Our cabinets at roadsides and in factories hold a short chassis with the mains supplies. We need the server that slides into it: a half-width, double-height (2U) edge compute sled.

1. We need 12,000 a year. Mechanics, without electronics, fans and heat sinks: EUR 80 at most.
2. The bay is 167.9 mm wide and 83.9 mm high. On its right wall a guide ledge stands 4.2 mm proud, 34 to 40.5 mm above the floor. Above it runs a channel 12.1 mm deep, 41.5 to 56 mm up, in which the sled must run without metal on metal.
3. Behind the port face there are 380 mm. In front, only plugs and cables may stand out more than 20 mm.
4. Two 12 V connectors (40 A, 60 N each to mate) meet the sled 296 mm behind the face, 149 and 150 mm from the left, 11.5 and 62.5 mm up. A 4 mm guide pin stands at 152 and 77.8 mm. A stop on the right wall stands at 299 mm, 30 mm up. Left of 142 mm the bay is clear to its rear.
5. One person fits and removes the sled without tools, with 40 N at most. The only purchase is a window in the right wall at floor level, its front edge 3.5 mm behind the face. The handle must survive 50 N.
6. Mass without cards: 4 kg at most.
7. It takes a soldered 100 W processor (limit 95 °C), four DDR4 modules and four M.2 drives, 22 x 80 mm (limit 85 °C).
8. It takes two full-height PCIe x16 cards, 254 mm long, 0.7 kg each, 300 W together.
9. At the front: four SFP, one RJ45, two USB-A, two micro-USB, a mini DisplayPort, an alarm contact, power and identify buttons, and a service label readable in place.
10. Air enters at the front at -5 to 55 °C and leaves at most 20 K warmer. Work continues with any one fan stopped.
11. The face must close the bay against radio leakage, with no vent hole wider than 5 mm.

The designer's answer:

## What the bay and the heat demand

Positions are in mm from the lower left corner of the port face: x to the right, y to the rear, z up.

- **Mating.** Two connectors at 60 N make 120 N, three times the hand force allowed.
- **Heat below.** Processor 100 W, memory 4 x 4 W, drives 4 x 6 W and three fans at 18 W make 194 W. With ports and conversion losses I take 220 W.
- **Heat above.** Cards 300 W and three fans 54 W, about 360 W with losses. The sled then draws 580 W.
- **Air.** I size for a 15 K rise: 580 / (1.08 x 1005 x 15) = 0.036 m³/s, or 36 l/s at 55 °C.
- **Abuse.** 50 N on the handle, and a card pressed into its socket with an assumed 100 N.

## Two tiers in 83.9 mm

The computer lies below and the cards above. A memory module on its board reaches z = 39.3, so the deck starts at 41. Two card slots at the standard 20.32 pitch fill the rest. The bay's roof serves as the lid over most of the upper tier, which saves mass.

| Choice | Taken | Weighed against it | Why that loses |
|---|---|---|---|
| Cards | flat, in a riser | upright | a bracket is 120 long, the bay 83.9 high |
| Fans | six of 40 mm, three a tier | 80 mm fans | only one fits left of x = 142, and if it stops, all air stops |
| Fan position | beside the connectors, y = 288.5 to 344.5 | ahead of them, ending at 296 | they would start at 240, and the cards reach past 250 |
| Ports | two rows | one row | 142 of openings and eleven webs of 3 make 175; the face has 165 |
| Drawing in | lever | plain pull handle | 120 N against 40 N |
| Sheet | galvanised steel | aluminium | 1.4 thick for the stiffness of 1.0 steel, dearer, and it needs a conductive finish |

The SFP ports stand on a network board 15 above the system board, over the low ports.

The deck is open under the whole lower card. The card's underside is 2.4 above deck level, and PCIe allows 2.67 of parts there. Bracket, socket and a moulded holder at the tail carry the card. Cards go in from the left once the side cover is off, straight into their sockets.

## Pulling 120 N home with one hand

A flat lever lies along the face and pivots at (158.5, 6.5). Its tooth enters the window and pulls on the front edge. The hand sits about 106 from the pivot and the tooth bears at about 10.6, so the ratio is 10 to 1 and the hand gives 12 N at home. With 8 mm still to go the tooth stands oblique and the hand gives about 16 N. At home the lower tray's right wall stands against the bay's stop at y = 299.

At 50 N on the handle the tooth carries 50 x 106 / 11.8 = 450 N at its tip. Its root is 3.5 x 2, so the stress is 450 x 5.1 / 4.1 = 560 MPa. Galvanised sheet would yield. Stainless steel 420 hardened to 46 HRC stays well above 1,000 MPa.

A moulded latch on the handle's free end hooks 2 mm behind the lower panel. The catch faces the latch's pin, so a pull on the lever does not turn it open. Swung out 60 degrees, the lever stops on a board standoff and becomes the pull handle.

## Air that survives a stopped fan

A shroud leads air through the processor's fins into a plenum across all three lower fans, so any two still draw through the sink. Two windows in the plenum draw air past the memory and the outer drives. Two drives stand in air that has not passed the processor, along the right wall. That lane has no length for more before the power connector, so the other two sit behind the sink. Each drive has its own finned sink.

The processor's sink is copper, with 35 fins, 80 long and 23 high. Four springs press it down: 15 N/mm x 2.5 mm = 37.5 N each, 150 N in all. A 2.5 backplate takes that load under the board and is screwed to the floor, so the board does not carry the sink's weight.

## A face that breathes and shields

Vents are 4 mm squares, in the lower panel at 5 pitch, about 62% open. The top row there is only 3 high, to keep off the bend under the seam. Conductive foam 1 thick sits on top, on the right side and in the seam between the panels. The gaps to the bay are 0.65 and 0.7, which squeeze it by about a third.

The label to be read in place goes on a tag that pulls out 35 mm at the lower left.

## Pieces, materials and processes

At 12,000 a year progressive dies and injection moulds pay. The cost aim settles on coil that is already coated: no sheet part is painted or plated after forming.

| Pieces | Material | Process | What it asks of the shape |
|---|---|---|---|
| Trays, side cover, riser bracket | galvanised steel 1.0 | progressive die | one thickness, inner bend radius 1, holes clear of bends, drawn collars for threads |
| Panels, blanks, riser cover, fan cages, stiffener | galvanised steel 0.8 | progressive die | rounded vent corners, low embosses |
| Backplate | galvanised steel 2.5 | stamp, drill, tap | small holes drilled |
| Lever | stainless 420, 2.0 | stamp, harden, tumble | play at the punched pivot |
| Lever's rivet | cold-heading steel | cold head, zinc coat | a shoulder that leaves the lever free |
| Sink and latch springs | spring steel | coiled wire | constant diameter |
| Latch, tag, rail, guide block, card holder, shroud | PC-ABS V0 | injection mould | draft, slides for side openings |
| Films; pads and dam | polycarbonate 0.25; foam | die cut | flat outlines |
| Processor sink | copper | sawn and milled base, zipped fins, solder | fins of one outline |
| Drive sinks | aluminium 6063 | sawn extrusion | constant section |
| Four boards | FR4 | laminate and reflow | planes for current |

The plastic side rail runs in the bay's channel, so no metal rubs there.

**Bought:** processor, memory, drives, fans, sockets, SFP cages, connectors, standoffs, screws and the other rivets. The power connectors have short sense pins, so the chassis can switch the power off before the main contacts part.

## Building it from the floor up

1. Clinch standoffs into the lower tray; add film, tag, lower panel and lever.
2. Build up the system board with drives, backplate, sink and network board. Slide its ports through the panel and screw it down. Fit the memory.
3. Fit posts, shroud, air dam and seam foam.
4. Rivet the upper panel, stiffener and guide block to the upper tray; add rail and power board. Set it on two tabs of the lower tray and screw it down.
5. Fit riser, blanks and side cover.
6. Slide in both fan modules from the rear. Each hangs on two keyhole pins and a peg and is held by one thumb screw.
7. Stick on the outer foam, gauge and test.

## Check against the brief

1. **Cost:** not costed. Coated coil, few thicknesses and the missing lid serve it. Prices for pieces and tools must be set against the EUR 80 before release.
2. **Bay:** met at nominal sizes only. The body is 167.2 x 83.25. Two stiffening ribs on the upper right wall reach 167.8, only 0.1 from the bay, so every sled is gauged. The rail reaches 179.5 of 180.
3. **Depth:** met. 344.5 behind the face, 16 in front with lever and tag shut.
4. **Connectors, pin and stop:** met on position. Loads are about 18 A below and 30 A above, against 40 A. Right of x = 142 the trays run on to y = 324, past the stop; whether the bay is free there is to be asked of the buyer.
5. **Hand force:** to be tested. Drawing in takes 16 N. At the end the latch's click adds an estimated 7 to 23 N to 12 N. For removal the lever's heel pushes off the bay's front edge, about 12 from the pivot: 120 x 12 / 106 = 14 N. The brief offers only the window, so the buyer must first allow the use of that edge. Under 50 N on the handle the tooth holds; the latch's hook, the open lever's stop and the floor round its rivet are to be tested.
6. **Mass:** estimated at 3.3 kg without cards, to be weighed.
7. **Processor and drives:** room met. Estimates at 55 °C inlet are 78 °C for the processor and 81 °C for the two drives behind it, to be tested.
8. **Cards:** length met for 254; cards of 312 do not fit. Room for the lower card's parts met at nominal sizes: anything at deck level would leave them 2.38, not the 2.67 that PCIe allows. So the deck is cut back to x = 116, past the card's edge at 115, and the upper panel's flange ends at z = 41.6, which leaves 44.38 - 41.6 = 2.78. Whether the tolerances stay within the spare 0.11 is to be worked out. Its underside, at 40.8, stays 0.3 above the bay's ledge. The deck's stiffness is to be checked. How far the riser gives when a card is pressed in is to be tested, and the hold of riser and holder on 0.7 kg a card calculated.
9. **Ports, buttons and label:** places met. The boards carry supplies and the management bus so far; the data lanes are still to be laid. The tag's slot leaves about 16 x 11 for the label, whose text the buyer has yet to give.
10. **Air:** to be tested. The fans move 14 l/s each unthrottled, 85 l/s against the 36 needed. At -5 °C only the drives' rating is known, -40 °C; those of the other bought parts must be looked up. **One fan stopped:** missed in part. The model has no flaps at the fans, so air runs back through the dead one. I expect 90 °C at the processor, and the two drives behind it slow down. Before release each fan must get a flap of two leaves at its outlet that shuts against backflow; 380 - 344.5 leaves 35.5 of depth, too little for one leaf over the 37.4 bore. How the leaves are hinged and what shuts them is to be worked out. Flaps also throttle the running fans, so the temperatures, the cards' included, have to be estimated anew and tested with one fan stopped.
11. **Vents:** met, 4.2 a side at most. The latch's notch in the face is 5.8 wide, 9.5 at the floor, and the slots for the tag and the lever are about 19 and 24 long, so leakage is to be tested. The top foam ends at x = 108.5 and leaves gaps about 30 long on its left and 59 on its right; more foam on the panel's flange must shorten both.

design.py (build123d, millimetres) builds the pieces and their assembly, and ends with product, the parts list, where each made piece names the folder of its shop programs. Its other words: bodies: what moves as one, the first standing still; joins: how the copies of a body hold; joints: a tree, each at 0 in the pose drawn; after: joints that move first; holds_by: the pair that keeps a setting, or hand, or load; stops: copies that meet at the end of a range; followers: pushed along until they touch; springs: their two ends; cables: drawn only; order: each copy with the way it comes from, and how far; show: about six seconds of the product at work; part_of: the larger machine; limbs: a latch, tab or flap that bends as part of its piece; yearly: how many are made in a year; spec: the ratings, loads, sizes and flows of such a product; tools: tool points with their payload. Part 1 of 3:

FILE: design.py
"""2U half-width edge compute sled. The origin is the lower left corner of the port face; y runs to the rear."""
from math import radians, tan

from build123d import *


# Envelope and sheet; bends have an inner radius of one thickness, the lever's more
WIDTH, HEIGHT, DECK, LENGTH = 167.2, 83.25, 41, 324
THICK, THIN = 1.0, 0.8  # trays and riser bracket; panels, cover and cages
FLOOR = DECK + THICK
UPPER_WALL, UPPER_REAR = 76.5, 283
LEDGE, LEDGE_IN, LOWER_TOP = 33.5, 4, 40.5  # the groove that the bay's guide runs in
SEAM, SEAM_GAP, TAB, RIVET_Y = 40.8, 0.6, 9.5, 5  # the seam between the two panels holds a gasket; it lies low, to leave room under the lower card
RIVET_D, RIVET_HOLE, RIVET_HEAD = 2.5, 2.6, 3.8
FLAT_D, FLAT_L, FLAT_HOLE, FLAT_HEAD = 2.5, 3.5, 2.7, 3.9  # flat head screws M2.5
M3_CLEAR, CLINCH_HOLE, PIN_D, PIN_L = 3.4, 4.2, 3, 4.2
STEP_D, STEP_L, STEP_HOLE = 4.5, 1.5, 4.9  # the shoulder of the screws that hold plastic
DRAFT = 1

# Flush rivets: (y, z) on the walls, (x, y) on floor and cover
LOWER_RIGHT_RIVETS = [(RIVET_Y, 8), (RIVET_Y, 27.3)]
LOWER_LEFT_RIVETS = [(RIVET_Y, 34)]
FLOOR_RIVETS = [(x, 5.5) for x in (32, 66, 125)]
STIFFENER_RIVETS = [(y, 69.5) for y in (48, 115, 182, 249, 286)]
COVER_RIVETS = [(117, 67), (117, 114)]
HOLDER_RIVETS = [(59, 266.5), (100.5, 266.5)]
PANEL_RIVETS = [(RIVET_Y, 49.5), *[(y, 71.5) for y in (RIVET_Y, 14.5, 32)]]

# What ties the two tiers, and the side cover, behind which the cards go in from the left
KEYS, KEY_L = (90, 190), 12  # y of the tabs that rise from the lower right wall through the deck
FACE_KEY, FACE_KEY_W = (20, 7), 6  # (x, y) of the tab that drops from the upper panel into the lower one
TIE_SCREWS, SIDE_SCREWS = ([(y, 35) for y in pair] for pair in ((276, 283), (40, 225)))  # (y, z) on the lower left wall
DECK_REAR, SKIRT_Z = 257, 29.5  # where the deck's rear strip begins, and how deep the skirts reach inside the lower wall

# Vents: # is a square; ^ and v are its upper and lower half, < and > its left and right half
# = is a square cut 1 lower, to keep off the bend under the seam
VENT, VENT_R, VENT_PITCH, SLOT_VENT_PITCH, VENT_CUT = 4, 0.8, 5, 5.5, 1
LOWER_VENTS = [((5.1, 34.9), ["  ##", "  ##", "####", "####", "  ##"]),
               ((25.6, 36.75), ["=", "#", "#", "#", "##########", "    ######", "    ^^^###"]),
               ((31.6, 36.75), ["==========================",
                               "^               ^########",
                               "                 #^^#####vv",
                               "                ##v    ####",
                               "               >###<   ####",
                               "               >###<   <  #",
                               "               >###<   <  #"]),
               ((32.6, 21.75), [">"])]
UPPER_VENTS = ((131.6, 78.7), ["######<", "#####", "#####vv", "#######", "#######", "#######", "#######"])
BEZEL_HOLE = 3.2

# Ports: (x, z) on the face
BOARD_Z, BOARD_T, CARD_T, BOARD_FRONT = 4, 2, 1.6, 1.5
BOARD_TOP = BOARD_Z + BOARD_T
ALARM, ALARM_SIZE = (7.4, 8.8), 9.2
MICRO_USB, MICRO_SIZE = [(19.5, 7.3), (153, 7.3)], (7.5, 2.6)
POWER_KEY, POWER_KEY_SIZE, ID_KEY, ID_KEY_D, KEY_STROKE = (29.8, 9.6), 8, (40, 9.6), 4.8, 0.3
DISPLAY, DISPLAY_SIZE = (78.7, 9.3), (8.1, 5.2)
JACK, JACK_SIZE, JACK_SUNK, JACK_LAMP = (96.6, 9.1), (17.6, 11.6), 16, (7.3, 3.4)
USB_X, USB_Z, USB_SIZE = 135.7, (10.2, 18.7), (13.1, 5.7)
NET_POST, SFP_WALL, SFP_BORE, SFP_LENGTH, SFP_PROUD = 15, 0.25, (14, 8.95), 48.8, 1.5
NET_Z = BOARD_TOP + NET_POST
SFP_X = [43.3 + 19.05 * i for i in range(4)]
SFP_Z = NET_Z + CARD_T + SFP_WALL + SFP_BORE[1] / 2
SFP_LAMPS = [x + side * 5.5 for x in SFP_X for side in (-1, 1)]
SFP_PEGS = [(x + side * 4.8, SFP_LENGTH - SFP_PROUD - 6.2) for x in SFP_X for side in (-1, 1)]
SFP_OPENING, PORT_PLAY = (15.25, 10.4), 0.6  # the opening is the SFP standard's, and squeezes the cage's fingers

# Card slots: PCIe, full height
SLOT_PITCH, BRACKET_W, BRACKET_L, TONGUE_W = 20.32, 18.42, 120, 10.2
SLOTS = [72.7 - SLOT_PITCH * i for i in range(2)]
EAR_X, EAR_Y, EAR_Z = 11, -16, (38.2, 78.8)
EAR_RETURN = -11.5  # y; here the ear's left edge butts on the side cover, which so backs the panel
BLANK_SCREW = (-5.5, -9.3)  # y, and z from the slot's middle
BLANK_RIB = (66.6, 83, 11.6, 0.4)  # x, length, width, depth
BAR_RIB = (68.6, 101, 4.7, 0.3)  # wide enough for its vents to lie in its top
GUIDE_X, GUIDE_W, GUIDE_ROOT = 124.2, 2.8, 7.6
CARDS = [z - 7.2 for z in SLOTS]

# Ejector lever, latch and tag
LEVER_T, LEVER_SWING, TOOTH = 2, 60, (170.3, 3.5, 7)  # tooth: tip x, front y, rear y
JOGGLE_X, JOGGLE, JOGGLE_ANGLE, JOGGLE_R = 74.5, 1.1, 15, 3
PIVOT, SHOULDER_D, PIVOT_D, PIVOT_HEAD, PIVOT_SINK = (158.5, 6.5), 7.5, 5.5, (11, 0.5), 6.6
WASHER_H = 0.3  # a wave washer presses the lever flat on the floor, and keeps it where it is put
SHOULDER_L = LEVER_T + WASHER_H
TAIL_W, TAIL_REACH = 6.5, 12.5  # the open lever's tail lies against a screwed standoff
LEVER_STOP = tuple(Vector(PIVOT) + Vector(-CLINCH_HOLE / 2, TAIL_REACH).rotate(Axis.Z, LEVER_SWING))[:2]
LATCH_PIVOT, LATCH_R, LATCH_SWING, LATCH_WALL, LATCH_Z = (58.1, -6.9), 6.6, 16, 1.7, (0.3, 5.9)
LATCH_BACK, HOOK_SLOT, HOOK_SLOT_TOP, HOOK_Z, HOOK_TIP = -2.3, (42.7, 48.5), 5.95, (2.3, 5.2), 7.5
# The hook stands at the handle's free end, under the thumb, so that its ramp can turn the handle; its catch faces the latch's pin, so that no load opens it
HOOK = [(44, -1.2), (48.1, -1.2), (48.1, 0.8, 0.5), (50.5, 3, 0.3), (50.2, 4.6), (49.3, 6.3), (48.2, HOOK_TIP), (47.5, HOOK_TIP), (46, 3)]
LATCH_POCKET = [(44.1, -10.3), (47.4, LATCH_BACK)]
LATCH_SPRING_X, LATCH_SPRING_Y, LATCH_SPRING_D, LATCH_WIRE = 49.6, -11, 3, 0.5
SPRING_ROOM = ((46.9, 51.5), LATCH_SPRING_D + 0.2)  # x, height; it shows in the handle's slot
LATCH_MID = THICK + JOGGLE + LEVER_T / 2
TAG_X, TAG_W, TAG_T, TAG_TRAVEL = 13, 16, 1.4, 35
TAG_POST = (TAG_X, 14)
DETENT, DETENT_ROOT = (TAG_X + 2.2, TAG_POST[1] + 2.2), 35

# Lower tier, inside: (x, y)
CPU, CPU_SIZE = (80, 128), (45, 52.5, 4.5)
SINK_BASE, FIN_LENGTH, FIN_HEIGHT, FIN_T, FIN_PITCH, FIN_COUNT = (55, 104, 4), 80, 23, 0.3, 1.6, 35
THERMAL_PAD = (38, 45, 0.2)
SINK_Z = BOARD_TOP + CPU_SIZE[2] + THERMAL_PAD[2]
SINK_HOLES = [(sx * 21, sy * 46) for sx in (-1, 1) for sy in (-1, 1)]
SINK_SCREWS = [(CPU[0] + x, CPU[1] + y) for x, y in SINK_HOLES]
SINK_HOLE, SINK_SHOULDER, SINK_SPRING_D, SINK_WIRE = 4.5, 16, 7, 1
BACKPLATE_T, FILM_T, CAP_WINDOW = 2.5, 0.25, 20  # the window clears the capacitors under the processor
BACKPLATE_HOLES = [(0, -38), (0, 38)]  # the backplate is screwed to the floor, which so carries the sink
BACKPLATE_SCREWS = [(CPU[0] + x, CPU[1] + y) for x, y in BACKPLATE_HOLES]
BACKPLATE_Z, SINK_STANDOFF, SINK_CLEAR = BOARD_Z - FILM_T - BACKPLATE_T, 5, 4.6  # the backplate's standoffs pass through the board
SINK_SPRING_L = BACKPLATE_Z + SINK_STANDOFF + SINK_SHOULDER - SINK_Z - SINK_BASE[2]
DIMMS = [(x, 132) for x in (26.5, 34.1, 115.5, 123.1)]
DRIVES = [(64.5, 186), (95.5, 186), (149.5, 40), (149.5, 140)]
DRIVE_L, DRIVE_LIFT, DRIVE_T, DRIVE_CHIPS = 80, 2.5, 0.8, 2.2
DRIVE_SINK, DRIVE_SINK_Y, DRIVE_FIN, DRIVE_FINS = (20, 62, 20), 39.5, 1.25, 6
DECK_POSTS = [(134.4, 44.2), (131.7, 109.3), (132, 247), (52.4, 277.5)]
SHROUD_POSTS, SHROUD_POST = [(CPU[0], 70), (CPU[0], 255)], 30
SHROUD_Y, SHROUD_W, SHROUD_Z, SHROUD_WALL = (62.5, 286.5), 60.8, (BOARD_TOP + 0.5, 40), 1.5
SHROUD_X, PLENUM_X, PLENUM_Y = (CPU[0] - SHROUD_W / 2, CPU[0] + SHROUD_W / 2), (4.5, 130.5), 256  # the plenum spans all three lower fans
SHROUD_PLAN = [(SHROUD_X[0], 50), (SHROUD_X[1], 50), (SHROUD_X[1], PLENUM_Y), (PLENUM_X[1], PLENUM_Y), (PLENUM_X[1], 300),
               (PLENUM_X[0], 300), (PLENUM_X[0], PLENUM_Y), (SHROUD_X[0], PLENUM_Y)]
PLENUM_WINDOWS, WINDOW_H = [(30.3, PLENUM_Y + 1.5, 20, 6), (PLENUM_X[1] - 1.5, 270, 6, 20)], 13  # x, y, width, length; they draw on the memory's and the drives' lanes
NET_POSTS = [(x, y) for x in (31, 113) for y in (18, 44)]
BOARD_SCREWS = [TAG_POST, LEVER_STOP, (123, 12), (8, 140), (12, 266), (156, 262)]
BOARD_RESTS = [(45, 16), (80, 16)]
STANDOFFS = BOARD_SCREWS + DECK_POSTS + SHROUD_POSTS + BOARD_RESTS
STACK, INLET, INLET_SIZE = (72, 52.5), (149, 284), (18, 24, 11)
DAM_Y, DAM_T = 294, 4
LOWER_FAN_HEADERS = [(x, 273) for x in (38, CPU[0], 118)]  # at the rear edge, where a hand reaches them once the fans are drawn back
LANE_HEADERS, LANE_HEADER, SIDEBAND_HEADER = [(115, 234), (123, 234)], (42, 7), (134.5, 222)
SYSTEM_OUTLINE = [(2.5, BOARD_FRONT), (43.1, BOARD_FRONT), (43.1, 8.5, 1), (52, 8.5, 1), (52, BOARD_FRONT), (87.6, BOARD_FRONT),
                  (87.6, JACK_SUNK + 0.5, 0.5), (105.6, JACK_SUNK + 0.5, 0.5), (105.6, BOARD_FRONT), (161.5, BOARD_FRONT), (161.5, 290, 2), (136, 290, 2),
                  (136, 282, 2), (2.5, 282, 2)]
SFP_EDGE = 7.2 - SFP_PROUD  # the board's edge under a cage's latch tongue, by the SFP standard
NET_OUTLINE = [(26, BOARD_FRONT), *[p for x in SFP_X for p in ((x - 3.5, BOARD_FRONT), (x - 3.5, SFP_EDGE, 0.5), (x + 3.5, SFP_EDGE, 0.5), (x + 3.5, BOARD_FRONT))], (118, BOARD_FRONT),
               (118, 49, 2), (111, 49, 1), (111, 58, 2), (38.5, 58, 2), (38.5, 49, 1), (26, 49, 2)]  # the rear corners leave room for the memory's latches

# Fans: 40 x 56, holes 32 apart
FAN, FAN_DEPTH, FAN_BORE, FAN_HUB, FAN_Y = 40, 56, 37.4, 20, 288.5
FAN_X = [66.4 + 41.2 * i for i in (-1, 0, 1)]
FAN_HOLES = [(sx * 16, sz * 16) for sx in (-1, 1) for sz in (-1, 1)]
FAN_SCREWS = FAN_HOLES[1:3]
CAGE_X, CAGE_H, CAGE_REAR = (3.6, 131.2), 40.8, 337
CAGE_DIMPLE = (331, CAGE_H / 2, 3, 8, 2.5)  # y, z, length, width, height; a knock on the wall goes into the fan's frame
CAGE_PINS, CAGE_SCREW, CAGE_PEG = [(26, 278.5), (93, 278.5)], (301, 33.5), (318, 12)  # screw and peg: y, and z over the floor
SPOOL_NECK, SPOOL_HEAD = 2.2, 4.1  # the cage's feet slide under the heads of two keyhole pins
TIERS = (THICK, FLOOR)

# Upper tier
WALL_RIB = (56.2, 121, 13.3, 0.6)  # z, length, width, height
WALL_RIB_Y = (85.5, 210.5)  # one rib, in two lengths that the die takes
WEB_X, STRIP_X, RISER_Y = 125.2, 111.3, (9.2, 252.4)
STRIP_TOP, STRIP_SCREW, RISER_FEET = HEIGHT - THIN, (118.2, 14), DECK_POSTS[1:3]
STRIP_SEAT = STRIP_TOP - THICK  # the strip's end lies in a recess of the panel's top flange
RISER_STANDOFF, RISER_REAR, RISER_SIZE = 5, 234, (198, 39.5)
CARD_SOCKET, FINGERS = (89, 7.5, 11.25), 104.85  # PCIe: from a full-height card's bracket flange to its fingers' edge
SOCKET_FLOOR = WEB_X - RISER_STANDOFF - CARD_T - (EAR_X - THIN + FINGERS)
RISER_PLANE = Plane((WEB_X - RISER_STANDOFF, RISER_REAR, DECK), x_dir=(0, -1, 0), z_dir=(-1, 0, 0))
RISER_SCREWS = [(186, 14.3), (102, 14.3), (144, 34), (6, 32)]  # on the riser board
RISER_SOCKETS = [(144, z - DECK) for z in CARDS]
RISER_LANE_HEADERS, RISER_INLET = [(58, 28), (58, 10)], (11, 19)
RISER_OUTLINE = [(0, 0, 1), (RISER_SIZE[0], 0, 1), (*RISER_SIZE, 1), (0, RISER_SIZE[1], 1)]
COVER_X, COVER_Y, COVER_STEP = (50, 110.3), (43, 274), 258.5
COVER_RECESS = (79.3, 152.5, 33, 193, 0.3)  # x, y, width, length, depth
HOLDER_Y, HOLDER_TOP, HOLDER_WALL = 272, HEIGHT - 2 * THIN, 2.2  # the holder and the fans behind it leave room for cards 254 long
POWER_Z = DECK + 6
POWER_OUTLINE = [(143.6, 57.8, 2), (163, 57.8, 2), (163, 269, 2), (139.8, 269, 2), (139.8, 233.4, 2), (128, 233.4, 2), (128, 117.4, 2), (143.6, 117.4, 2)]
POWER_SCREWS = [(153.3, 64.3), (134, 124), (134, 227.5), (156.5, 249)]
CARD_HEADER, POWER_HEADERS = (153.8, 77.3), [(155, 147), (155, 182.8)]
UPPER_FAN_HEADERS, POWER_SIDEBAND = [(136.6, y) for y in (138.5, 187, 213.5)], (156.5, 198.4)
PLUG_FOOT = (255.5, 268.5)  # y; the upper connector stands on the power board, and slides out forward with it
CLIPS = [(164.5, 72), (239, 62)]
BLOCK_Y, BLOCK_WALL, GUIDE_HOLE, PLUG, PLUG_SIZE = 290, 2, (152, 77.8), (150, 62.5), (14, 11)
BLOCK_RIVETS, TOE_RIVETS = ([(x, v) for x in (146, 155)] for v in (48, 266))  # (x, z) on the tab and (x, y) on the floor
RAIL_X, RAIL_Y, RAIL_TOP, RAIL_WALL = (WIDTH + 0.2, 179.5), (3, 268.7), 55, 1.5
RAIL_SCREWS, RAIL_TONGUE = [(158.5, y) for y in (44.5, 120, 225)], 32
RAIL_HOLES, RAIL_WINDOW = [(173, y) for y in (11.5, 68, 124, 180, 246.5)], ((51, 138), (44, 47.5))  # the window: y and z
LINER = (134, 62.5, 244, 36)  # y, z, length, height
PAD_T, TOP_PAD, SIDE_PAD = 1, (78, 9), (9.5, 10.5)  # the bay squeezes them by a third
SEAM_PAD = (132, 3.2)

CUT = Mode.SUBTRACT
ON_FLOOR = (Align.CENTER, Align.CENTER, Align.MIN)
WAYS = {"x": (1, 0, 0), "y": (0, 1, 0), "z": (0, 0, 1)}


# Features. A sketch across x is drawn in (y, z), across y in (x, z), across z in (x, y).
def across(axis, at):
    return {"x": Plane.YZ.offset(at), "y": Plane.XZ.offset(-at), "z": Plane.XY.offset(at)}[axis]


def block(x, y, z, mode=Mode.ADD):
    with Locations((sum(x) / 2, sum(y) / 2, sum(z) / 2)):
        Box(x[1] - x[0], y[1] - y[0], z[1] - z[0], mode=mode)


def prism(axis, span, outline, mode=Mode.ADD, taper=0):
    """An outline of (u, v) or (u, v, corner radius), extruded from span[0] to span[1]."""
    with BuildSketch(across(axis, span[0])) as sketch:
        Polygon(*[p[:2] for p in outline], align=None)
        for u, v, radius in (p for p in outline if len(p) == 3):
            fillet(sketch.vertices().sort_by_distance((u, v, 0))[0], radius)
    depth = span[1] - span[0]
    extrude(sketch.sketch, abs(depth), dir=Vector(WAYS[axis]) * depth, taper=taper, mode=mode)


def rectangle(u, v, width, height, *radius):
    return [(u + a * width / 2, v + b * height / 2, *radius) for a, b in ((-1, -1), (1, -1), (1, 1), (-1, 1))]


def pattern(axis, span, places, size, radius=0, mode=CUT):
    """Round (size is a diameter) or rectangular holes, or bosses."""
    with BuildSketch(across(axis, span[0])) as sketch:
        with Locations(*places):
            if not isinstance(size, tuple):
                Circle(size / 2)
            elif radius:
                RectangleRounded(*size, radius)
            else:
                Rectangle(*size)
    extrude(sketch.sketch, span[1] - span[0], dir=WAYS[axis], mode=mode)


def fold(axis, span, path, t, r=None):
    """Sheet bent along a path through the middle of its thickness; r is the inner radius."""
    points = [Vector(p) for p in path]
    normals = [(b - a).normalized().cross(Vector(0, 0, 1)) for a, b in zip(points, points[1:])]
    sides = {1: [], -1: []}
    for point, before, after in zip(points, normals[:1] + normals, normals + normals[-1:]):
        mitre, turn = (before + after) * (t / 2 / (1 + before.dot(after))), before.cross(after).Z
        for side, outline in sides.items():
            radius = [(r or t) + t * (turn * side > 0)] if abs(turn) > 0.01 else []
            outline.append((*tuple(point + mitre * side)[:2], *radius))
    prism(axis, span, sides[1] + sides[-1][::-1])


def emboss(axis, face, rise, t, u, v, length, width, radius):
    """A flat top with walls at 45 degrees, raised from the sheet's face."""
    foot = rectangle(u, v, length + 2 * abs(rise), width + 2 * abs(rise), radius + abs(rise))
    back = face - t if rise > 0 else face + t
    prism(axis, (face, face + rise), foot, taper=45)
    prism(axis, (back, back + rise), foot, CUT, taper=45)


def countersinks(axis, face, inward, places, hole=RIVET_HOLE, head=RIVET_HEAD):
    plane = across(axis, face)
    for place in places:
        with Locations(Plane(plane.from_local_coords(place), z_dir=Vector(WAYS[axis]) * -inward)):
            CounterSinkHole(hole / 2, head / 2, abs(inward), counter_sink_angle=90)


def vents(corner, rows, row_pitch):
    half, shift = VENT / 2, VENT / 4
    kinds = {"#": (0, 0, VENT, VENT), "=": (0, -VENT_CUT / 2, VENT, VENT - VENT_CUT),
             "^": (0, shift, VENT, half), "v": (0, -shift, VENT, half), "<": (-shift, 0, half, VENT), ">": (shift, 0, half, VENT)}
    for kind, (dx, dz, *size) in kinds.items():
        places = [(corner[0] + i * VENT_PITCH + dx, corner[1] - j * row_pitch + dz) for j, row in enumerate(rows) for i, c in enumerate(row) if c == kind]
        if places:
            pattern("y", (0, THIN), places, tuple(size), VENT_R)


def turned(profile):
    with BuildSketch(Plane.XZ) as section:
        Polygon(*profile, align=None)
    revolve(section.sketch, Axis.Z)


def collars(axis, face, rise, places, d):
    """Drawn from the sheet, as high as it is thick, and tapped."""
    pattern(axis, (face, face + rise), places, d + abs(rise), mode=Mode.ADD)
    pattern(axis, (face - rise, face + rise), places, d)

def cage_seat(floor, brace=0):
    """What holds a fan cage: an upright for its screw, holes for the keyhole pins, and a slot in the left wall for its peg."""
    x, (y, z), (peg_y, peg_z) = CAGE_X[1] + THICK / 2, CAGE_SCREW, CAGE_PEG
    fold("y", (y - 7 - brace, y + 7), [(x + 5, floor - THICK / 2), (x, floor - THICK / 2), (x, floor + z + 4.5)], THICK)
    if brace:  # the upright runs on forward as a low wall, which stiffens it
        block((x - THICK, x + THICK), (y - 7 - brace, y - 7), (floor + 9, floor + CAGE_H), CUT)
    pattern("x", (x - THICK, x + THICK), [(y, floor + z)], M3_CLEAR)
    pattern("z", (floor - THICK, floor), CAGE_PINS, CLINCH_HOLE)
    pattern("x", (0, 2 * THICK), [(LENGTH, floor + peg_z)], (2 * (LENGTH - peg_y) + PIN_D + 2, PIN_D + 0.4), 1.5)

# Sheet metal
def make_lower_tray():
    m, right, step = THICK / 2, WIDTH - THICK / 2, WIDTH - LEDGE_IN - THICK / 2
    with BuildPart() as tray:
        fold("y", (0, LENGTH), [(m, LOWER_TOP), (m, m), (right, m), (right, LEDGE - m), (step, LEDGE - m), (step, LOWER_TOP)], THICK)
        block((160, WIDTH), (0, TAB + 0.5), (LEDGE - 2 * THICK, DECK), CUT)  # room for the panel's tabs
        block((160, WIDTH), (299, LENGTH), (29.5, DECK), CUT)  # this step meets the chassis' rear wall, and stops the sled
        block((WIDTH - 2.5, WIDTH), (0, 17.5), (0, 3.6), CUT)  # the lever's tooth swings here
        block((91, CAGE_X[1] + 2 * THICK), (291, LENGTH), (0, THICK), CUT)
        pattern("x", (step - m, step + m), [(y, LOWER_TOP) for y in KEYS], (KEY_L, 6), 1, Mode.ADD)
        cage_seat(THICK)
        pattern("z", (0, THICK), STANDOFFS, CLINCH_HOLE)
        countersinks("z", 0, THICK, [PIVOT], PIVOT_D + 0.1, PIVOT_SINK)
        countersinks("z", 0, THICK, FLOOR_RIVETS)
        countersinks("z", 0, THICK, BACKPLATE_SCREWS, FLAT_HOLE, FLAT_HEAD)
        countersinks("x", 0, THICK, TIE_SCREWS + SIDE_SCREWS, FLAT_HOLE, FLAT_HEAD)
        countersinks("x", 0, THICK, LOWER_LEFT_RIVETS)
        countersinks("x", WIDTH, -THICK, LOWER_RIGHT_RIVETS)
        pattern("x", (WIDTH - THICK, WIDTH), [(y, 27.3) for y in (20, 263, 289)], 4)
        pattern("x", (WIDTH - THICK, WIDTH), [(y, 5.5) for y in (138, 164, 202, 241)], (8, 1.5), 0.5)
    return tray.part


def make_lower_panel():
    m, bend = THIN / 2, 2 * THIN
    left, right, step = THICK, WIDTH - THICK, WIDTH - LEDGE_IN
    foot, top, face, (key_x, key_y) = THICK + bend, SEAM - SEAM_GAP, (0, THIN), FACE_KEY
    with BuildPart() as panel:
        prism("y", face, [(left + 0.2, THICK), (TAG_X - TAG_W / 2 - 0.2, THICK), (TAG_X - TAG_W / 2 - 0.2, foot + 0.1), (23, foot + 0.1), (23, foot),
                          (HOOK_SLOT[0], foot), (HOOK_SLOT[0], HOOK_SLOT_TOP, 0.3), (HOOK_SLOT[1], HOOK_SLOT_TOP, 0.3), (HOOK_SLOT[1], foot), (73.2, foot), (73.2, THICK), (106.8, THICK), (106.8, foot), (143, foot), (143, 3.6),
                          (right - bend, 3.6), (right - bend, LEDGE - 1), (step - bend, LEDGE - 1), (step - bend, top - bend),
                          (left + bend, top - bend), (left + bend, 28), (left + 0.2, 28)])
        for span in ((24, 41.5), (51, 72), (108, 142)):
            fold("x", span, [(m, 4), (m, THICK + m), (TAB, THICK + m)], THIN)
        fold("x", (left + bend + 0.4, step - bend - 0.4), [(m, 37), (m, top - m), (6.5, top - m)], THIN)
        pattern("z", (top - THIN, top), [(key_x, key_y)], (FACE_KEY_W + 4.6, 6), 1, Mode.ADD)
        pattern("z", (top - THIN, top), [FACE_KEY], (FACE_KEY_W + 0.8, THIN + 0.5), 0.3)
        fold("z", (29.2, top - 1.8), [(5, m), (left + m, m), (left + m, TAB)], THIN)
        fold("z", (4, LEDGE - 2.2), [(162, m), (right - m, m), (right - m, TAB)], THIN)
        fold("z", (LEDGE + 0.2, top - 1.8), [(159, m), (step - m, m), (step - m, TAB)], THIN)
        for corner, rows in LOWER_VENTS:
            vents(corner, rows, VENT_PITCH)
        pattern("y", face, [(7.7, 30.3), (158.4, 30.3)], BEZEL_HOLE)
        for places, size in (([ALARM], (ALARM_SIZE,) * 2), (MICRO_USB, MICRO_SIZE), ([POWER_KEY], (POWER_KEY_SIZE,) * 2), ([DISPLAY], DISPLAY_SIZE),
                             ([JACK], JACK_SIZE), ([(USB_X, z) for z in USB_Z], USB_SIZE)):
            pattern("y", face, places, (size[0] + PORT_PLAY, size[1] + PORT_PLAY), 0.4)
        pattern("y", face, [ID_KEY], ID_KEY_D + PORT_PLAY)
        pattern("y", face, [(x, SFP_Z) for x in SFP_X], SFP_OPENING, 0.4)
        pattern("y", face, [(x, NET_Z + 0.6) for x in SFP_LAMPS], (2.2, 4), 1)
        pattern("z", (THICK, THICK + THIN), FLOOR_RIVETS, RIVET_HOLE)
        pattern("x", (left, left + THIN), LOWER_LEFT_RIVETS, RIVET_HOLE)
        pattern("x", (right - THIN, right), LOWER_RIGHT_RIVETS, RIVET_HOLE)
    return panel.part


def make_upper_tray():
    """An L of floor round the cards' room. Its short left wall reaches down inside the lower tray's."""
    m, mid, tab_x = THICK / 2, DECK + THICK / 2, CAGE_X[1] + 2 * THICK
    inner, wall, left = WIDTH - 2 * THICK, (WIDTH - THICK, WIDTH), (THICK, 2 * THICK)
    with BuildPart() as tray:
        fold("y", (0, LENGTH), [(THICK + m, HEIGHT - 2.5), (THICK + m, mid), (WIDTH - m, mid), (WIDTH - m, UPPER_WALL)], THICK)
        block((0, WIDTH), (0, 8.5), (DECK, FLOOR + 1.5), CUT)  # the panel's lower flange lies here
        prism("z", (DECK, HEIGHT), [(0, 0), (116, 0), (116, 35, 2), (123, 35, 2), (123, 236, 2), (116, 236, 2), (116, DECK_REAR, 2), (0, DECK_REAR)], CUT)  # clear of the lower card
        prism("z", (DECK, FLOOR + 2), [(0, 270), (17, 270, 1), (17, UPPER_REAR), (112, UPPER_REAR), (112, 274.5), (tab_x, 274.5), (tab_x, LENGTH), (0, LENGTH)], CUT)
        prism("x", left, [(271.5, SKIRT_Z, 2), (LENGTH, SKIRT_Z, 2), (LENGTH, 50), (271.5, 50)])
        prism("z", (DECK, FLOOR + 2), [(tab_x, 309), (141, 309), (141, BLOCK_Y - THICK), (162.5, BLOCK_Y - THICK), (162.5, LENGTH), (tab_x, LENGTH)], CUT)
        prism("x", wall, [(287, UPPER_WALL), (292, 71), (LENGTH, 71), (LENGTH, UPPER_WALL)], CUT)
        for _, y in RAIL_SCREWS:
            block((inner - 0.5, WIDTH), (y - RAIL_TONGUE / 2 - 1, y + RAIL_TONGUE / 2 + 1), (DECK, FLOOR + RAIL_WALL + 0.4), CUT)
        fold("x", (142.5, 161), [(BLOCK_Y - 4, mid), (BLOCK_Y + m, mid), (BLOCK_Y + m, 52.5)], THICK)  # carries the guide block
        cage_seat(FLOOR, brace=18)
        collars("x", left[1], THICK, TIE_SCREWS, FLAT_D)
        pattern("z", (DECK, FLOOR), [(WIDTH - LEDGE_IN - m, y) for y in KEYS], (THICK + 0.6, KEY_L + 0.5), 0.3)
        for y in WALL_RIB_Y:
            emboss("x", WIDTH, WALL_RIB[3], THICK, y, *WALL_RIB[:3], 1)
        countersinks("y", BLOCK_Y + THICK, -THICK, BLOCK_RIVETS)
        countersinks("z", DECK, THICK, TOE_RIVETS)
        pattern("z", (DECK, FLOOR), DECK_POSTS, M3_CLEAR)
        pattern("z", (DECK, FLOOR), POWER_SCREWS + RAIL_SCREWS, CLINCH_HOLE)
        pattern("x", wall, [(6.5, 61)], PIN_D)
        countersinks("x", WIDTH, -THICK, PANEL_RIVETS + STIFFENER_RIVETS)
    return tray.part


def make_side_cover():
    """The upper left wall, and the ear's cheek. Two screws free it, and it lifts off, so that the cards and their screws lie open."""
    m, wall, (low, high) = THICK / 2, (0, THICK), EAR_Z
    knee, top = DECK + THICK / tan(radians(30)), HEIGHT - 2 * THICK
    with BuildPart() as cover:
        fold("y", (4.4, UPPER_REAR), [(9.2, HEIGHT - m), (m, HEIGHT - m), (m, 50)], THICK)
        fold("y", (11, DECK_REAR - 1), [(m, 52), (m, knee), (THICK + m, DECK), (THICK + m, SKIRT_Z)], THICK)
        prism("x", wall, [(EAR_RETURN + 0.2, low, 1), (-0.5, low), (-0.5, DECK), (TAB, DECK), (TAB, 45), (11, 45), (11, top), (-4, top), (-9, high), (EAR_RETURN + 0.2, high, 1)])
        prism("x", wall, [(DECK_REAR - 1, 45), (DECK_REAR + 0.5, 45), (DECK_REAR + 0.5, DECK), (UPPER_REAR, DECK, 1), (UPPER_REAR, 52), (DECK_REAR - 1, 52)])
        collars("x", 2 * THICK, THICK, SIDE_SCREWS, FLAT_D)
    return cover.part


def make_stiffener():
    """Doubles the free edge of the upper right wall."""
    span = (WIDTH - THICK - THIN, WIDTH - THICK)
    with BuildPart() as strip:
        prism("x", span, [(41, 64.5, 1), (291, 64.5, 1), (291, 72.1, 1), (287, UPPER_WALL, 1), (41, UPPER_WALL, 1)])
        pattern("x", span, STIFFENER_RIVETS, RIVET_HOLE)
    return strip.part


def make_upper_panel():
    m, bend, face = THIN / 2, 2 * THIN, (0, THIN)
    right, top, bar_z = WIDTH - THICK, HEIGHT - THIN / 2, sum(SLOTS) / 2
    low, high, seat, (key_x, key_y) = SEAM + bend, HEIGHT - bend, STRIP_SEAT - m, FACE_KEY
    with BuildPart() as panel:
        # the ear: a box in front of the face that hides the card brackets' flanges
        fold("z", (EAR_Z[0], high), [(15, m), (EAR_X - m, m), (EAR_X - m, EAR_Y + m), (m, EAR_Y + m), (m, EAR_RETURN)], THIN)
        prism("x", (0, 16), [(EAR_Y, EAR_Z[1] - bend), (-9, EAR_Z[1] - bend), (-4, high), (EAR_Y, high)], CUT)
        block((0, 16), (-THIN, TAB), (EAR_Z[0], low), CUT)
        fold("x", (bend + 0.3, EAR_X - bend - 0.3), [(EAR_Y + m, 74), (EAR_Y + m, EAR_Z[1] - m), (-9.5, EAR_Z[1] - m)], THIN)
        block((13, right - bend), face, (low, high))
        fold("x", (16.5, right - bend - 0.4), [(m, 45), (m, SEAM + m), (5, SEAM + m)], THIN)
        fold("x", (key_x - FACE_KEY_W / 2, key_x + FACE_KEY_W / 2), [(3, SEAM + m), (key_y, SEAM + m), (key_y, SEAM - 5)], THIN)
        fold("x", (15.7, right - bend - 0.4), [(m, 79), (m, top), (5, top)], THIN)
        prism("z", (HEIGHT - THIN, HEIGHT), [(15.7, 2), (right - bend, 2), (right - bend, 38.2), (157.2, 38.2, 4), (139, 19, 6), (15.7, 19, 2)])
        prism("z", (HEIGHT - THIN, HEIGHT), [(STRIP_X - 1.5, 4), (WEB_X - 2, 4), (WEB_X - 2, 2.4), (WEB_X + 0.6, 2.4), (WEB_X + 0.6, 20), (STRIP_X - 1.5, 20)], CUT)  # the riser's web drops through here
        fold("x", (STRIP_X - 0.5, WEB_X - 2), [(3, top), (5.5, top), (5.5 + top - seat, seat), (19, seat)], THIN)
        collars("z", STRIP_SEAT - THIN, -THIN, [STRIP_SCREW], FLAT_D)
        fold("y", (2.5, 37.5), [(161, top), (right - m, top), (right - m, 67)], THIN)
        block((right - THIN, right), (2, TAB + 0.8), (66, UPPER_WALL + 0.3), CUT)
        fold("z", (44, UPPER_WALL - 0.5), [(161, m), (right - m, m), (right - m, TAB)], THIN)
        for z in SLOTS:
            block((EAR_X - THIN, 115.6), (-1.3, THIN), (z - 6.6, z + 6.6), CUT)
            for side in (-1, 1):  # tabs that guide the bracket's tongue
                root = z + side * GUIDE_ROOT
                pattern("y", face, [(GUIDE_X, root - side * 1.6)], (2 * GUIDE_W, 4.2), 0.5)
                fold("x", (GUIDE_X - GUIDE_W / 2, GUIDE_X + GUIDE_W / 2), [(m, root + side), (m, root - side * 1.2), (2.4, root - side * 1.2)], THIN)
        emboss("y", 0, -BAR_RIB[3], THIN, BAR_RIB[0], bar_z, *BAR_RIB[1:3], 2)
        pattern("y", (-1, THIN), [(30.4 + 6 * i, bar_z) for i in range(14)], (VENT, 3), VENT_R)
        pattern("z", (SEAM, low + 0.5), [(21.6 + VENT_PITCH * i, 1) for i in range(20)], (VENT, 3))  # vents through the lower bend
        vents(*UPPER_VENTS, SLOT_VENT_PITCH)
        pattern("y", face, [(158.4, 72.5)], BEZEL_HOLE)
        collars("x", EAR_X, THIN, [(BLANK_SCREW[0], z + BLANK_SCREW[1]) for z in SLOTS], 3)  # three turns of M3, as card frames have
        pattern("x", (right - THIN, right), PANEL_RIVETS, RIVET_HOLE)
    return panel.part


def make_blank():
    """PCIe full-height bracket, 120 x 18.42, about the middle of its slot."""
    seat, half, tongue, face = EAR_X - THIN, BRACKET_W / 2, TONGUE_W / 2, (THIN, 2 * THIN)
    tip, rows = seat + BRACKET_L, (-2.85, 2.85)
    with BuildPart() as blank:
        prism("y", face, [(seat + THIN, -half), (118, -half, 1), (122, -tongue, 1), (tip, -tongue, 2), (tip, tongue, 2), (122, tongue, 1), (118, half, 1), (seat + THIN, half)])
        fold("z", (-half + 0.5, 4.5), [(14, 1.5 * THIN), (seat - THIN / 2, 1.5 * THIN), (seat - THIN / 2, -3)], THIN)
        prism("x", (seat - THIN, seat), [(-1.2, 4.5), (-9.5, 4.5, 1), (-9.5, -13, 1), (-1.2, -13, 1)])
        pattern("x", (seat - THIN, seat), [BLANK_SCREW], M3_CLEAR)
        emboss("y", 2 * THIN, BLANK_RIB[3], THIN, BLANK_RIB[0], 0, *BLANK_RIB[1:3], 2.5)
        pattern("y", (0, 3), [(x, z) for x in [20.6] + [30.7 + SLOT_VENT_PITCH * i for i in range(14)] for z in rows], (VENT, VENT + 0.2), VENT_R)
    return blank.part


def make_riser_bracket():
    m, web = THICK / 2, (WEB_X - THICK, WEB_X)
    with BuildPart() as bracket:
        fold("y", RISER_Y, [(STRIP_X, STRIP_TOP - m), (WEB_X - m, STRIP_TOP - m), (WEB_X - m, FLOOR + 2)], THICK)
        block(web, (4, RISER_Y[0]), (FLOOR + 2, STRIP_TOP - 3))
        for z in SLOTS:  # fingers that shut the tongues in
            block(web, (2 * THIN + 0.2, 4), (z - 4, z + 4))
        for x, y in RISER_FEET:
            fold("y", (y - 5, y + 5), [(WEB_X - m, 48), (WEB_X - m, FLOOR + m), (x + 5.5, FLOOR + m)], THICK)
        pattern("z", (FLOOR, FLOOR + THICK), RISER_FEET, M3_CLEAR)
        pattern("x", web, [(RISER_REAR - u, DECK + v) for u, v in RISER_SCREWS], CLINCH_HOLE)
        pattern("z", (STRIP_TOP - THICK, STRIP_TOP), COVER_RIVETS, RIVET_HOLE)
        countersinks("z", STRIP_TOP, -THICK, [STRIP_SCREW], FLAT_HOLE, FLAT_HEAD)
    return bracket.part


def make_riser_cover():
    (left, right), (front, rear), top = COVER_X, COVER_Y, HEIGHT - THIN / 2
    with BuildPart() as cover:
        fold("x", (left, 122), [(front, top), (COVER_STEP, top), (COVER_STEP + THIN / tan(radians(30)), top - THIN), (rear, top - THIN)], THIN)
        prism("z", (80, 84), [(left, front, 8), (right, front, 1), (right, 46.8, 1), (122, 46.8, 3), (122, 134.7, 3), (right, 134.7, 1), (right, rear, 1), (left, rear, 1)], Mode.INTERSECT)
        emboss("z", HEIGHT - THIN, -COVER_RECESS[4], THIN, *COVER_RECESS[:4], 1)  # takes the service label
        pattern("z", (80, 84), [(102.3, 90.8)], (7.5, 30), 2)
        countersinks("z", HEIGHT, -THIN, COVER_RIVETS)
        countersinks("z", HEIGHT - THIN, -THIN, HOLDER_RIVETS)
    return cover.part


def make_fan_cage():
    """Stands on z = 0, the floor of either tier."""
    m, bend, (left, right) = THIN / 2, 2 * THIN, CAGE_X
    y, mid, wall = FAN_Y - m, CAGE_H / 2, (FAN_Y - THIN, FAN_Y)
    with BuildPart() as cage:
        fold("z", (bend, CAGE_H - bend), [(left + m, CAGE_REAR), (left + m, y), (right - m, y), (right - m, CAGE_REAR)], THIN)
        fold("x", (left + 2, right - 2), [(y, 37), (y, CAGE_H - m), (283.7, CAGE_H - m)], THIN)
        prism("z", (CAGE_H - THIN, CAGE_H), [(114, 284), (114, 280, 2), (117, 275.8, 2), (125.5, 275.8, 2), (128.5, 280, 2), (128.5, 284)])  # finger tab
        for x, pin_y in CAGE_PINS:
            fold("x", (x - 7, x + 7), [(y, 4), (y, m), (pin_y - 4, m)], THIN)
        pattern("z", (0, THIN), [(x, pin_y - 4) for x, pin_y in CAGE_PINS], (SPOOL_NECK + 0.5, 12), 1.3)
        for x in FAN_X:  # the leads leave at the square corner
            prism("y", wall, [(*corner, r) for corner, r in zip(rectangle(x, mid, FAN_BORE, 34), (14, 14, 2, 14))], CUT)
        pattern("y", wall, [(x + u, mid + v) for x in FAN_X for u, v in FAN_SCREWS], M3_CLEAR)
        pattern("x", (right - THIN, right), [CAGE_SCREW], CLINCH_HOLE)
        pattern("x", (left, left + THIN), [CAGE_PEG], PIN_D)
        emboss("x", right - THIN, -CAGE_DIMPLE[4], THIN, *CAGE_DIMPLE[:4], 1)
    return cage.part

def make_lever():
    """Its tooth draws the sled 8 into the bay at 10 to 1; its heel swings out over the bay's edge and pushes it out again."""
    (px, py), (tip, front, rear), mid = PIVOT, TOOTH, THICK + LEVER_T / 2
    notch, end = px + TAIL_W + 0.2, py + TAIL_REACH + 2.5
    knee = LATCH_PIVOT[0] - (LATCH_BACK - LATCH_PIVOT[1]) * tan(radians(LATCH_SWING / 2))  # the latch stops on the edge at either side of it
    with BuildPart() as lever:
        fold("y", (-14, end), [(46, LATCH_MID), (JOGGLE_X, LATCH_MID), (JOGGLE_X + JOGGLE / tan(radians(JOGGLE_ANGLE)), mid), (tip + 1, mid)], LEVER_T, JOGGLE_R)
        prism("z", (0, 6), [(47.2, -13, 1), (62, -13, 2), (66, -8, 2), (160, -8, 12), (WIDTH, -4.5, 1), (WIDTH, -2, 0.5), (notch, -2, 1), (notch, front, 1),
                            (tip, front, 1), (tip, rear, 1), (px + TAIL_W, rear, 1), (px + TAIL_W, end, 3), (px, end, 1), (px, py + 8.5, 1.5), (px - 7, py + 5, 5), (147, 0, 2), (87, 0, 2), (83, LATCH_BACK, 2),
                            (knee, LATCH_BACK, 4.6), (52, LATCH_BACK - (knee - 52) * tan(radians(LATCH_SWING)), 1), (52, LATCH_SPRING_Y, 1), (47.2, LATCH_SPRING_Y, 0.9)], Mode.INTERSECT)
        pattern("z", (0, 6), [PIVOT], SHOULDER_D + 0.2)
        pattern("z", (0, 6), [LATCH_PIVOT], PIN_D)
    return lever.part

def make_backplate(tapped=True):
    with BuildPart() as plate:
        prism("z", (0, BACKPLATE_T), rectangle(0, 0, *SINK_BASE[:2], 4))
        pattern("z", (0, BACKPLATE_T), SINK_HOLES, CLINCH_HOLE)
        pattern("z", (0, BACKPLATE_T), [(0, 0)], (CAP_WINDOW + 1, CAP_WINDOW + 1), 2)
        if tapped:
            pattern("z", (0, BACKPLATE_T), BACKPLATE_HOLES, FLAT_D)
    return plate.part


# Cut from film and foam
def make_backplate_film():
    with BuildPart() as film:
        prism("z", (0, FILM_T), rectangle(0, 0, SINK_BASE[0] + 1, SINK_BASE[1] + 1, 4))
        pattern("z", (0, FILM_T), SINK_HOLES, SINK_CLEAR)
        pattern("z", (0, FILM_T), [(0, 0)], (CAP_WINDOW, CAP_WINDOW), 2)
    return film.part


def make_insulator():
    with BuildPart() as film:
        prism("z", (0, FILM_T), [(24, 28, 3), (161.5, 28, 3), (161.5, 289, 3), (135, 289, 3), (135, 271, 3), (24, 271, 3)])
        pattern("z", (0, FILM_T), DECK_POSTS[:3] + SHROUD_POSTS + BOARD_SCREWS[-1:], 7)
        pattern("z", (0, FILM_T), BACKPLATE_SCREWS, M3_CLEAR)
    return film.part


def make_liner():
    """Keeps the cards' top edges off the left wall."""
    with BuildPart() as film:
        prism("z", (0, FILM_T), rectangle(0, 0, *LINER[2:], 2))
    return film.part


def make_pad(size=SIDE_PAD):
    with BuildPart() as pad:
        prism("z", (0, PAD_T), rectangle(0, 0, *size, 0.5))
    return pad.part


def make_top_pad():
    return make_pad(TOP_PAD)


def make_seam_pad():
    return make_pad(SEAM_PAD)


def make_dam():
    """Shuts the lower tier between the fans and the right wall, round the power connector; drawn in (x, z)."""
    left, right, step, (w, _, h) = CAGE_X[1] + THICK + 0.1, WIDTH - THICK, WIDTH - LEDGE_IN - THICK, INLET_SIZE
    with BuildPart() as dam:
        prism("z", (0, DAM_T), [(left, THICK, 1), (right, THICK, 1), (right, LEDGE - THICK, 1), (step, LEDGE - THICK), (step, DECK, 1), (left, DECK, 1)])
        pattern("z", (0, DAM_T), [(INLET[0], BOARD_TOP + h / 2)], (w, h))
    return dam.part


# Mouldings
def make_latch():
    (px, py), (low, high), (room_x, room_h) = LATCH_PIVOT, LATCH_Z, SPRING_ROOM
    front, back, down = py - LATCH_R, LATCH_BACK + 1.3, (high, low)
    floor, roof, flare = low + LATCH_WALL, high - LATCH_WALL, (LATCH_BACK - front) * tan(radians(DRAFT / 2))
    end = [(44.1, back, 0.5), (42.6, -6, 5), (42.6, front, 0.5)]
    with BuildPart() as latch:
        prism("z", down, [(px + LATCH_R, front, LATCH_R - 0.1), (px + LATCH_R, back, 5.5), *end], taper=DRAFT)
        prism("x", (42, 66), [(front, floor - flare), (LATCH_BACK, floor), (LATCH_BACK, roof), (front, roof + flare)], CUT)  # the lever's end lies here
        prism("y", (LATCH_BACK, front), rectangle(sum(room_x) / 2, LATCH_MID, room_x[1] - room_x[0], room_h), CUT, -DRAFT / 2)
        prism("z", down, [(43.9, front), *LATCH_POCKET, (LATCH_POCKET[1][0], back), *end], taper=DRAFT)
        prism("z", HOOK_Z, HOOK)
        prism("x", (44, 52), [(HOOK_TIP - 3, HOOK_Z[1]), (HOOK_TIP, HOOK_Z[1]), (HOOK_TIP, HOOK_Z[1] - 1)], CUT)  # leads a lever that is carried high into the slot
        pattern("y", (LATCH_BACK - 1.5, LATCH_BACK), [(LATCH_SPRING_X, LATCH_MID)], 1.6, mode=Mode.ADD)  # the spring's spigot
        countersinks("z", high, low - high, [LATCH_PIVOT], PIN_D + 0.2, 4.2)
    return latch.part


def make_tag():
    post_y, blade, (x, y) = TAG_POST[1], (THICK, THICK + TAG_T), DETENT
    slot = TAG_TRAVEL + CLINCH_HOLE + 0.5
    with BuildPart() as tag:
        prism("z", (0.4, 2.8), [(2.5, -12.3, 2), (21, -12.3, 2), (25, -8.5, 2), (25, 0, 0.5), (2.5, 0, 0.5)])
        prism("z", blade, [(TAG_X - TAG_W / 2, 0), (TAG_X + TAG_W / 2, 0), (TAG_X + TAG_W / 2, 58, 3), (TAG_X - TAG_W / 2, 58, 3)])
        pattern("z", blade, [(TAG_X, post_y + TAG_TRAVEL / 2 - 0.25)], (CLINCH_HOLE + 0.4, slot), 2)  # runs on a standoff, which stops it
        prism("z", blade, [(TAG_X, y - 2.2), (x + 4.3, y - 2.2), (x + 4.3, DETENT_ROOT), (x + 3.1, DETENT_ROOT), (x + 3.1, y - 1), (TAG_X, y - 1)], CUT)
        pattern("z", blade, [DETENT], 2, mode=Mode.ADD)  # on a spring finger; it clicks behind the standoff
        block((6, 20), (-10, -3), (0.4, THICK + 0.3), CUT)  # finger grip
    return tag.part


def make_rail():
    (inner, outer), (front, rear), w = RAIL_X, RAIL_Y, RAIL_WALL + 0.2
    floor, end, jog = (FLOOR, FLOOR + RAIL_WALL), 257, outer - 5.5
    edge = [(outer, front), (outer, 141), (jog, 144), (jog, 159.5), (outer, 162.5), (outer, end + 1)]
    with BuildPart() as rail:
        prism("z", floor, [(inner, front), *edge, (outer, rear), (inner, rear)])
        prism("z", (floor[1], RAIL_TOP), edge + [(outer - w, end + 1), (outer - w, 163.5), (jog - w, 160.5), (jog - w, 143), (outer - w, 140), (outer - w, front)], taper=DRAFT)
        prism("z", (floor[1], RAIL_TOP), [(inner + 0.6, end), (outer, end), (outer, rear), (inner + 0.6, rear)], taper=DRAFT)
        prism("z", (FLOOR, RAIL_TOP - RAIL_WALL), [(inner + 2.1, end + 1.5), (outer - 1.5, end + 1.5), (outer - 1.5, rear - 1.5), (inner + 2.1, rear - 1.5)], CUT, DRAFT)
        prism("z", (floor[1], RAIL_TOP - 1), [(inner + 0.6, 220.3), (outer - 1, 220.3), (outer - 1, 221.7), (inner + 0.6, 221.7)], taper=DRAFT)
        for x, y in RAIL_SCREWS:  # tongues that reach through the wall
            prism("z", floor, [(x - 5, y - RAIL_TONGUE / 2, 2), (inner, y - RAIL_TONGUE / 2), (inner, y + RAIL_TONGUE / 2), (x - 5, y + RAIL_TONGUE / 2, 2)])
        pattern("z", floor, RAIL_SCREWS, (STEP_HOLE, STEP_HOLE + 1), 2.4)
        pattern("z", floor, RAIL_HOLES, 2.8)
        pattern("z", (floor[1], floor[1] + 3), [(175, 27)], 1.6, mode=Mode.ADD)
        block((outer - w, outer), *RAIL_WINDOW, CUT)
    return rail.part


def make_guide_block():
    """Takes the chassis' guide pin, guides the upper power connector's nose, and shuts the upper tier beside the fans."""
    wall, (x, z), toe = BLOCK_Y - BLOCK_WALL, PLUG, TOE_RIVETS[0][1] - 4.5
    with BuildPart() as guide:
        prism("y", (wall, BLOCK_Y), [(132.5, 43.5), (165, 43.5), (165, 70), (161.3, 70), (161.3, 72), (160, 72), (160, 82.7), (139, 82.7), (139, 70), (132.5, 70)])
        prism("y", (wall, 270), [(139, DECK), (161.3, DECK), (161.3, 72), (139, 72)], taper=DRAFT)
        prism("y", (270, toe), rectangle(x, FLOOR, 21, 2 * BLOCK_WALL + 0.1), taper=DRAFT / 2)
        block((130, 170), (toe, wall), (0, FLOOR), CUT)
        prism("y", (270, wall), rectangle(x, z, 18.6, 15.4), CUT, DRAFT)
        prism("y", (270, wall), rectangle(x, 48.7, 18.6, 9.4), CUT, DRAFT)
        pattern("z", (FLOOR, FLOOR + BLOCK_WALL + 0.1), TOE_RIVETS, RIVET_HOLE)
        prism("y", (wall, 280), [(139, 71), (141, 71), (141, 82.7), (139, 82.7)], taper=DRAFT)
        for rib in (147.5, 156.5):
            prism("y", (wall, 272), rectangle(rib, 72.5, 1.6, 3), taper=DRAFT)
        pattern("y", (wall, BLOCK_Y), [PLUG], (PLUG_SIZE[0] + 1.2, PLUG_SIZE[1] + 1.2))
        pattern("y", (wall, BLOCK_Y), BLOCK_RIVETS, RIVET_HOLE)
        countersinks("y", BLOCK_Y, -BLOCK_WALL, [GUIDE_HOLE], 4.5, 6.5)
    return guide.part


def make_card_holder():
    """An open frame between cover and floor; its forks take the cards' tails from the left."""
    front, w, (x, y) = HOLDER_Y - 10, HOLDER_WALL, DECK_POSTS[3]
    low, high = FLOOR + w, HOLDER_TOP - w
    with BuildPart() as holder:
        prism("y", (HOLDER_Y, front), [(27, FLOOR - 1), (124, FLOOR - 1), (124, HOLDER_TOP + 1), (COVER_X[0], HOLDER_TOP + 1), (COVER_X[0], 74), (27, 74)], taper=DRAFT)
        block((20, 130), (front, HOLDER_Y), (FLOOR, HOLDER_TOP), Mode.INTERSECT)
        for left, right, top in ((27 + w, COVER_X[0], 74 - w), (COVER_X[0] + w, 86, high), (86 + w, 124 - w, high)):
            prism("y", (front, HOLDER_Y), [(left, low, 1), (right, low, 1), (right, top, 1), (left, top, 1)], CUT, DRAFT / 2)
        for z in CARDS:
            for side in (-1, 1):
                prism("y", (HOLDER_Y, 249), [(u, z + side * v) for u, v in ((28, 1.7), (31, 0.9), (51, 0.9), (51, 2.9), (28, 2.9))], taper=DRAFT / 2)
        prism("z", (FLOOR, FLOOR + STEP_L), [(x - 4.5, HOLDER_Y), (x + 4.5, HOLDER_Y), (x + 4, y + 4, 2), (x - 4, y + 4, 2)])
        pattern("z", (FLOOR, low), [(x, y)], STEP_HOLE)
        pattern("z", (high - 1, HOLDER_TOP), HOLDER_RIVETS, RIVET_HOLE)
    return holder.part


def shroud_inside(depth):
    with BuildSketch(across("z", SHROUD_Z[0])) as plan:
        Polygon(*SHROUD_PLAN, align=None)
        offset(amount=-depth)
    return plan.sketch


def shroud_windows():
    with BuildPart() as windows:
        for window in PLENUM_WINDOWS:
            prism("z", (SHROUD_Z[0], SHROUD_Z[0] + WINDOW_H), rectangle(*window), taper=5 * DRAFT)
    return windows.part
